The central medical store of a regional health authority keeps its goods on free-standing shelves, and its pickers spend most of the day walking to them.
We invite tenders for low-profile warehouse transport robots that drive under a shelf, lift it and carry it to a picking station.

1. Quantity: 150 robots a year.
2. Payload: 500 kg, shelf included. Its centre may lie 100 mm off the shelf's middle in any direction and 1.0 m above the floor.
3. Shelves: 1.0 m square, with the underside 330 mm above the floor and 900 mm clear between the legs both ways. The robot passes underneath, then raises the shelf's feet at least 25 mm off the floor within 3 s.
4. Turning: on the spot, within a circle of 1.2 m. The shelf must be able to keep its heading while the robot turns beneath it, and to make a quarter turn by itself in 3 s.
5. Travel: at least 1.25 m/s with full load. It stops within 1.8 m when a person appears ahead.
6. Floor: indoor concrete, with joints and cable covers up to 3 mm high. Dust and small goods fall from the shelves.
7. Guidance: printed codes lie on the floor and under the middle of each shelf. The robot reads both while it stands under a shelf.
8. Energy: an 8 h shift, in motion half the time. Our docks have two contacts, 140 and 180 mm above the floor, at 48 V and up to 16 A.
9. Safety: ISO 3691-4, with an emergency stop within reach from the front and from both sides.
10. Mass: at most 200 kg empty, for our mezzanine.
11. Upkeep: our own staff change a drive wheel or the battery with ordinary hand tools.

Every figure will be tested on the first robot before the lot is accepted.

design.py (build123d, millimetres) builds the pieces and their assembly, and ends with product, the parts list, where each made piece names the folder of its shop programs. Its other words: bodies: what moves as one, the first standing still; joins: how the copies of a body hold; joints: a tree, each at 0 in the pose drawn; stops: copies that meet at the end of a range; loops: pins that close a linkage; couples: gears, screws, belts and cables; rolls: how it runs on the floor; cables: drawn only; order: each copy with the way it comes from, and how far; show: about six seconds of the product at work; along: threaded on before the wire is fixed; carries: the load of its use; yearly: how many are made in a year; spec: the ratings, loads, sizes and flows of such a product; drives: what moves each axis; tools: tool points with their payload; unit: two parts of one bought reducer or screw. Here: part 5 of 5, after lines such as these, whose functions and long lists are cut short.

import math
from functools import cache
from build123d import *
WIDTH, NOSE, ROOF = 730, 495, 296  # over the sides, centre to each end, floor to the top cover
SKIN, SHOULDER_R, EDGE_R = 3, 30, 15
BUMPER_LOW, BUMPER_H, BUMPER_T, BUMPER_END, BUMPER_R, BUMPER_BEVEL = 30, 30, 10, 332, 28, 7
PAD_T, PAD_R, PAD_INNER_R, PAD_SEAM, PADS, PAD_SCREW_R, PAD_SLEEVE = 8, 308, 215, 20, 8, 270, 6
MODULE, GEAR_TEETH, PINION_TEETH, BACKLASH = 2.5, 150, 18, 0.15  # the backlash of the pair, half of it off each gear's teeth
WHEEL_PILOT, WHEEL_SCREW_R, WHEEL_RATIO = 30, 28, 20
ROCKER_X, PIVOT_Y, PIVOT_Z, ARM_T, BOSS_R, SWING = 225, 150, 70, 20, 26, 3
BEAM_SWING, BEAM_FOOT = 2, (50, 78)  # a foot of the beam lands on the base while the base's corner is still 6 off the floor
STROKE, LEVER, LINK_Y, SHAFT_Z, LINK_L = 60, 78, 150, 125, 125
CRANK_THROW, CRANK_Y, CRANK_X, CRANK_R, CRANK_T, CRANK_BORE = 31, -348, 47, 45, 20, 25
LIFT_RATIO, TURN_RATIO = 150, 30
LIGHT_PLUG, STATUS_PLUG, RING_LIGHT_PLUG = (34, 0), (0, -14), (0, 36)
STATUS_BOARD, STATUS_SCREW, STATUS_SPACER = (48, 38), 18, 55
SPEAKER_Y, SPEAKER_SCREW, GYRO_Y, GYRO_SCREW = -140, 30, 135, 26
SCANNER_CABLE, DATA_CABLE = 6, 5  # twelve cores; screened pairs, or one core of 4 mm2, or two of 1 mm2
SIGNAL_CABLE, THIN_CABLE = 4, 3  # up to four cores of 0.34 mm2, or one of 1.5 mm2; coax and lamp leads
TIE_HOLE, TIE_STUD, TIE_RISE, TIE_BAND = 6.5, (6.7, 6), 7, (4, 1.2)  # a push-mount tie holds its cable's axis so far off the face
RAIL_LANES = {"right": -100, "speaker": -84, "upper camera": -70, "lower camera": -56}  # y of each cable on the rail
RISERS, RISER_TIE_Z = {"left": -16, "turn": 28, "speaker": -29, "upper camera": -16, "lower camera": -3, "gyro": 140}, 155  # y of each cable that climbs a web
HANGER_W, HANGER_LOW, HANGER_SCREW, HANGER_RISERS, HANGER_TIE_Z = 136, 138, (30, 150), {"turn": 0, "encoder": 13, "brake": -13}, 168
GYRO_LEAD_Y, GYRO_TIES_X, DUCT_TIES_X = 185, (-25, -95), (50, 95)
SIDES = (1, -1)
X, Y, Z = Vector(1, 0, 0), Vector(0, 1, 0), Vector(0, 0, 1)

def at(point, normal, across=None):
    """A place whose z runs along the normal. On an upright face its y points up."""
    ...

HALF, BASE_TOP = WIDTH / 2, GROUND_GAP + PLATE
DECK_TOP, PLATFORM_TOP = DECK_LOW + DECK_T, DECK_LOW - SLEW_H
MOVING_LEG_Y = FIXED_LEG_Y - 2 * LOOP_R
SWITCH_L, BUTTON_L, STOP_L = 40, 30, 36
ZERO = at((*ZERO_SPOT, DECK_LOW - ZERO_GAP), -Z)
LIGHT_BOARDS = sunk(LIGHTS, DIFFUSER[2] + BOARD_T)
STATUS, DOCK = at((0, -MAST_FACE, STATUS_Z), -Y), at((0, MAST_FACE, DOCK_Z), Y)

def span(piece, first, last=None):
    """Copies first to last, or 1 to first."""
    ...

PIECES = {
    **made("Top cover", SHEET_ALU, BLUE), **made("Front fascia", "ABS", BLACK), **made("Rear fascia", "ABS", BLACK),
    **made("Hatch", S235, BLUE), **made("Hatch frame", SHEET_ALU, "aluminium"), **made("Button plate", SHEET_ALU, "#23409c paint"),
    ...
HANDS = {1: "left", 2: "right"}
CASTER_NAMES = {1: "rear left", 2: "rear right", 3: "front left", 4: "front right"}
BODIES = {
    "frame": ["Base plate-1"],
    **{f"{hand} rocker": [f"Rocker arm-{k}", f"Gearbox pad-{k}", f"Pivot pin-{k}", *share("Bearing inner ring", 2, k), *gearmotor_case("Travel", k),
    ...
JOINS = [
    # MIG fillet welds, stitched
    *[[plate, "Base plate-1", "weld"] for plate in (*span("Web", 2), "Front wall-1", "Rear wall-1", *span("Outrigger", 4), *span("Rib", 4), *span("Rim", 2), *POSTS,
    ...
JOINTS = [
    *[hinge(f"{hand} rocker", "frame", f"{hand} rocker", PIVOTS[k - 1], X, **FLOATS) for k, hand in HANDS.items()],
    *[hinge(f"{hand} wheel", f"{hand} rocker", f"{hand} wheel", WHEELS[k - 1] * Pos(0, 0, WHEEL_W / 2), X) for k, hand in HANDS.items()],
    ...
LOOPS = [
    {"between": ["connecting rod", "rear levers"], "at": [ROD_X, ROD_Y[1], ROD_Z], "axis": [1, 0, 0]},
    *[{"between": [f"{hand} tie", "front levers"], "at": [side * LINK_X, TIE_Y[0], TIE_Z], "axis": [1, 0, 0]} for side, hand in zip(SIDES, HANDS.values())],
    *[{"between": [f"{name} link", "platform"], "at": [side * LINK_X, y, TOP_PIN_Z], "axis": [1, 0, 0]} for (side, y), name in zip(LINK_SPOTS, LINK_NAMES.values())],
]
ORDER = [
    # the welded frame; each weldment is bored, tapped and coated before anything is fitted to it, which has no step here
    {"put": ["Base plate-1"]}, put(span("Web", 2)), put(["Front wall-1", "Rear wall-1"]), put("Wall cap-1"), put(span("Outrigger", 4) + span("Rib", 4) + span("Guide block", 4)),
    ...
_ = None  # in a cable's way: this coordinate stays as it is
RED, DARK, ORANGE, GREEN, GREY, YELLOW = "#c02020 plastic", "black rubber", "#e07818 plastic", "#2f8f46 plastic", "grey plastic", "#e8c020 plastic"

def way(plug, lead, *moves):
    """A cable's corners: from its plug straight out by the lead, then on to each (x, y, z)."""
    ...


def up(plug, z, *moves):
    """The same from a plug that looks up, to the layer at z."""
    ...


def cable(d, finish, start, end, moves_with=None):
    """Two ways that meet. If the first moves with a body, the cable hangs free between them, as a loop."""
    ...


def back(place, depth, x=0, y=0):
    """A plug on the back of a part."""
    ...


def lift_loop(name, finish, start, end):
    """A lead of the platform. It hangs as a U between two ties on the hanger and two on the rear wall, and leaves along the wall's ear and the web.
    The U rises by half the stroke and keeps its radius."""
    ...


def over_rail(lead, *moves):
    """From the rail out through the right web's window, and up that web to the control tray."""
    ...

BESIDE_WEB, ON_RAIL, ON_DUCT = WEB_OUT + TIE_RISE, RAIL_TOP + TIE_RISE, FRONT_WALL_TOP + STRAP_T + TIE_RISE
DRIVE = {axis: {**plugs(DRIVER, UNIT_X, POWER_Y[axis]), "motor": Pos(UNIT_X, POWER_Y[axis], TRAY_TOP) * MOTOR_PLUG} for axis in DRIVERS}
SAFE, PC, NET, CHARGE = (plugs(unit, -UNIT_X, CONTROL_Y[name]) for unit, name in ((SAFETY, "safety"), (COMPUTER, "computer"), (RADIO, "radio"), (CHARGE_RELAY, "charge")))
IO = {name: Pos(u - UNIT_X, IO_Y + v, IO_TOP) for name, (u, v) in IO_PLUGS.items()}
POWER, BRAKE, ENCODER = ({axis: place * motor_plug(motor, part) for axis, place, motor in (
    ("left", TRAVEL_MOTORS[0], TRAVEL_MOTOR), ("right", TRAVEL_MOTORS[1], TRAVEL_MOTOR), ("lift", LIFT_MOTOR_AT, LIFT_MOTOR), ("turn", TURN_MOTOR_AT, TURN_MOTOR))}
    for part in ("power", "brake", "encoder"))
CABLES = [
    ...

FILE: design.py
    cable(DATA_CABLE, YELLOW, up(DRIVE["lift"]["safety"], 254, (_, -271, _), (230, _, 257), (-235, _, _)), up(SAFE["lift"], 257)),
    cable(DATA_CABLE, YELLOW, up(DRIVE["right"]["safety"], 264, (172, -220, _), (_, -240, 245)), up(SAFE["right"], 264, (_, -263, _), (172, _, _))),
    cable(DATA_CABLE, YELLOW, up(DRIVE["left"]["safety"], 241, (271, _, 259), (_, -277, _), (243, _, 256)),
          up(SAFE["left"], 262, (-247, -224, _), (_, -261, 257), (_, -285, 262), (231, _, _))),
    cable(DATA_CABLE, YELLOW, up(DRIVE["turn"]["safety"], 264, (_, -104, _), (144, -245, _), (-240, _, _), (_, -186, _)), up(SAFE["turn"], 247)),
    cable(SIGNAL_CABLE, YELLOW, up(BRAKE["lift"], 263, (-283, _, _)), up(SAFE["lift brake"], 263)),
    cable(SIGNAL_CABLE, YELLOW, way(BRAKE["left"], 13, (_, _, 138), (200, _, _)),
          up(SAFE["left brake"], 255, (-165, -254, _), (153, _, _), (_, -135, 160), (210, _, _)), "left rocker"),
    cable(SIGNAL_CABLE, YELLOW, way(BRAKE["right"], 13, (_, _, 138), (-200, _, _)),
          up(SAFE["right brake"], 251, (-194, -135, _), (_, _, 160), (-210, _, _)), "right rocker"),
    lift_loop("brake", YELLOW, way(BRAKE["turn"], 15, (HANGER_RISERS["brake"], MOVING_LEG_Y, 120), (_, _, 195)),
              up(SAFE["turn brake"], 263, (-264, -152, _), (_, 180, _), (-BESIDE_WEB, _, _), (_, _, 161))),
    # lamps and sensors
    cable(SIGNAL_CABLE, GREY, way(back(LIGHT_BOARDS[0], 0, *LIGHT_PLUG), 39, (_, -335, 279), (-229, _, _), (_, _, 244), (_, -155, _)), up(IO["left light"], 244)),
    cable(SIGNAL_CABLE, GREY, way(back(LIGHT_BOARDS[1], 0, *LIGHT_PLUG), 18, (-238, _, 241), (_, -148, _)), up(IO["right light"], 241)),
    cable(SIGNAL_CABLE, GREY, way(back(STATUS, -STATUS_SPACER, *STATUS_PLUG), 17, (-126, _, 145)), up(IO["status"], 239, (_, -391, _), (_, _, 145))),
    lift_loop("zero", GREY, way(ZERO * Pos(0, 0, SWITCH_L), 14), up(IO["zero"], 222, (-228, -45, _), (_, 165, _), (-BESIDE_WEB, _, _), (_, _, 149))),
    cable(SIGNAL_CABLE, GREY, way(at((22, SPEAKER_Y, BASE_TOP + 24), X), 16, (_, _, 113), (_, RAIL_LANES["speaker"], _), (18, _, ON_RAIL), *over_rail("speaker", (_, _, 255))),
          up(PC["speaker"], 255)),
    cable(SIGNAL_CABLE, GREY, way(at((0, GYRO_Y + 15, BASE_TOP + TIE_RISE), Y), GYRO_LEAD_Y - GYRO_Y - 15, (-125, _, _), (_, _, 75), (-BESIDE_WEB, _, _),
                                  (_, RISERS["gyro"], 100), (_, _, 185), (-196, _, 215), (_, _, 257)), up(PC["gyro"], 257)),
]

MOTOR_TORQUE, MOTOR_RPM, EFFICIENCY, OVERLOAD = {"travel": 1.27, "lift": 2.39, "turn": 0.64}, 3000, 0.9, 3
WHEEL_TORQUE = MOTOR_TORQUE["travel"] * WHEEL_RATIO * EFFICIENCY
TABLE_TORQUE = MOTOR_TORQUE["turn"] * TURN_RATIO * GEAR_TEETH / PINION_TEETH * EFFICIENCY**2
LIFT_FORCE = MOTOR_TORQUE["lift"] * LIFT_RATIO * EFFICIENCY**3 / (CRANK_THROW / 1000)  # at mid-stroke
PAYLOAD = 500

product = {
    "name": "Shelf-lifting warehouse robot, 500 kg",
    "yearly": 150,
    "pieces": PIECES,
    "bodies": BODIES,
    "joins": JOINS,
    "joints": JOINTS,
    "loops": LOOPS,
    "stops": [
        *[{"joint": f"{hand} rocker", "at": SWING, "between": [f"Travel gearbox-{k}", f"Low buffer-{k}"]} for k, hand in HANDS.items()],
        *[{"joint": f"{hand} rocker", "at": -SWING, "between": [f"Rocker arm-{k}", f"High buffer-{k}"]} for k, hand in HANDS.items()],
        *[{"joint": "caster beam", "at": side * BEAM_SWING, "between": ["Caster beam-1", "Base plate-1"]} for side in SIDES],
        {"joint": "lift", "at": 0, "between": ["Rest ring-1", "Guide bush-1"]},
    ],
    "couples": [
        *[{"follows": f"{hand} rotor", "drive": f"{hand} wheel", "ratio": side * WHEEL_RATIO, "between": [f"Travel rotor-{k}", f"Travel output-{k}"], "unit": True}
          for side, (k, hand) in zip(SIDES, HANDS.items())],
        {"follows": "lift rotor", "drive": "crank", "ratio": LIFT_RATIO, "between": ["Lift rotor-1", "Lift output-1"], "unit": True},
        {"follows": "pinion", "drive": "turntable", "ratio": -GEAR_TEETH / PINION_TEETH, "between": ["Pinion-1", "Slewing gear-1"]},
        {"follows": "turn rotor", "drive": "pinion", "ratio": TURN_RATIO, "between": ["Turn rotor-1", "Turn output-1"], "unit": True},
    ],
    "drives": [
        *[{"joint": f"{hand} wheel", "by": [f"Travel stator-{k}", f"Travel rotor-{k}"], "rated": int(WHEEL_TORQUE), "peak": int(OVERLOAD * WHEEL_TORQUE),
           "speed": 6 * MOTOR_RPM / WHEEL_RATIO, "brake": True} for k, hand in HANDS.items()],
        # The lift's motor turns the crank; its force and speed are given at the platform, the force where it is least
        {"joint": "lift", "by": ["Lift stator-1", "Lift rotor-1"], "rated": round(LIFT_FORCE, -2), "peak": round(1.5 * LIFT_FORCE, -2), "speed": 30, "brake": True},
        {"joint": "turntable", "by": ["Turn stator-1", "Turn rotor-1"], "rated": int(TABLE_TORQUE), "peak": int(2 * TABLE_TORQUE), "speed": 60, "brake": True},
    ],
    # The load's centre may lie 100 off the axis and 1000 above the floor. Centred, 42% of the laden weight is on the drive wheels. Anywhere within these
    # limits every wheel stays down, and a stop needs a friction of 0.4 at most; a wheel first lifts at 200 off the axis, or at 155 under way.
    "tools": [{"on": "Deck-1", "at": [0, 0, DECK_TOP + PAD_T], "payload_kg": PAYLOAD}],
    "rolls": {"along": [0, -1, 0], "wheels": [[f"{hand} wheel", f"Tyre-{k}"] for k, hand in HANDS.items()]
              + [[f"{name} caster", f"Caster wheels-{k}"] for k, name in CASTER_NAMES.items()]},
    "carries": [{"on": span("Pad", PADS), "newtons": round(PAYLOAD * 9.81)}],
    "cables": CABLES,
    "order": ORDER,
    "show": [
        {"light": True, "seconds": 0.3},
        {"move": {"roll": 280}, "seconds": 1.5},
        {"move": {"lift": STROKE}, "seconds": 2},
        {"move": {"roll": 560, "turntable": 90}, "seconds": 1.5},
        {"move": {"lift": 0}, "seconds": 2},
    ],
    "spec": {"size": [WIDTH + 23, 2 * (NOSE + BUMPER_T - SKIN), DECK_TOP + PAD_T], "grams": 160000, "volts": 48, "run_hours": 8},
}
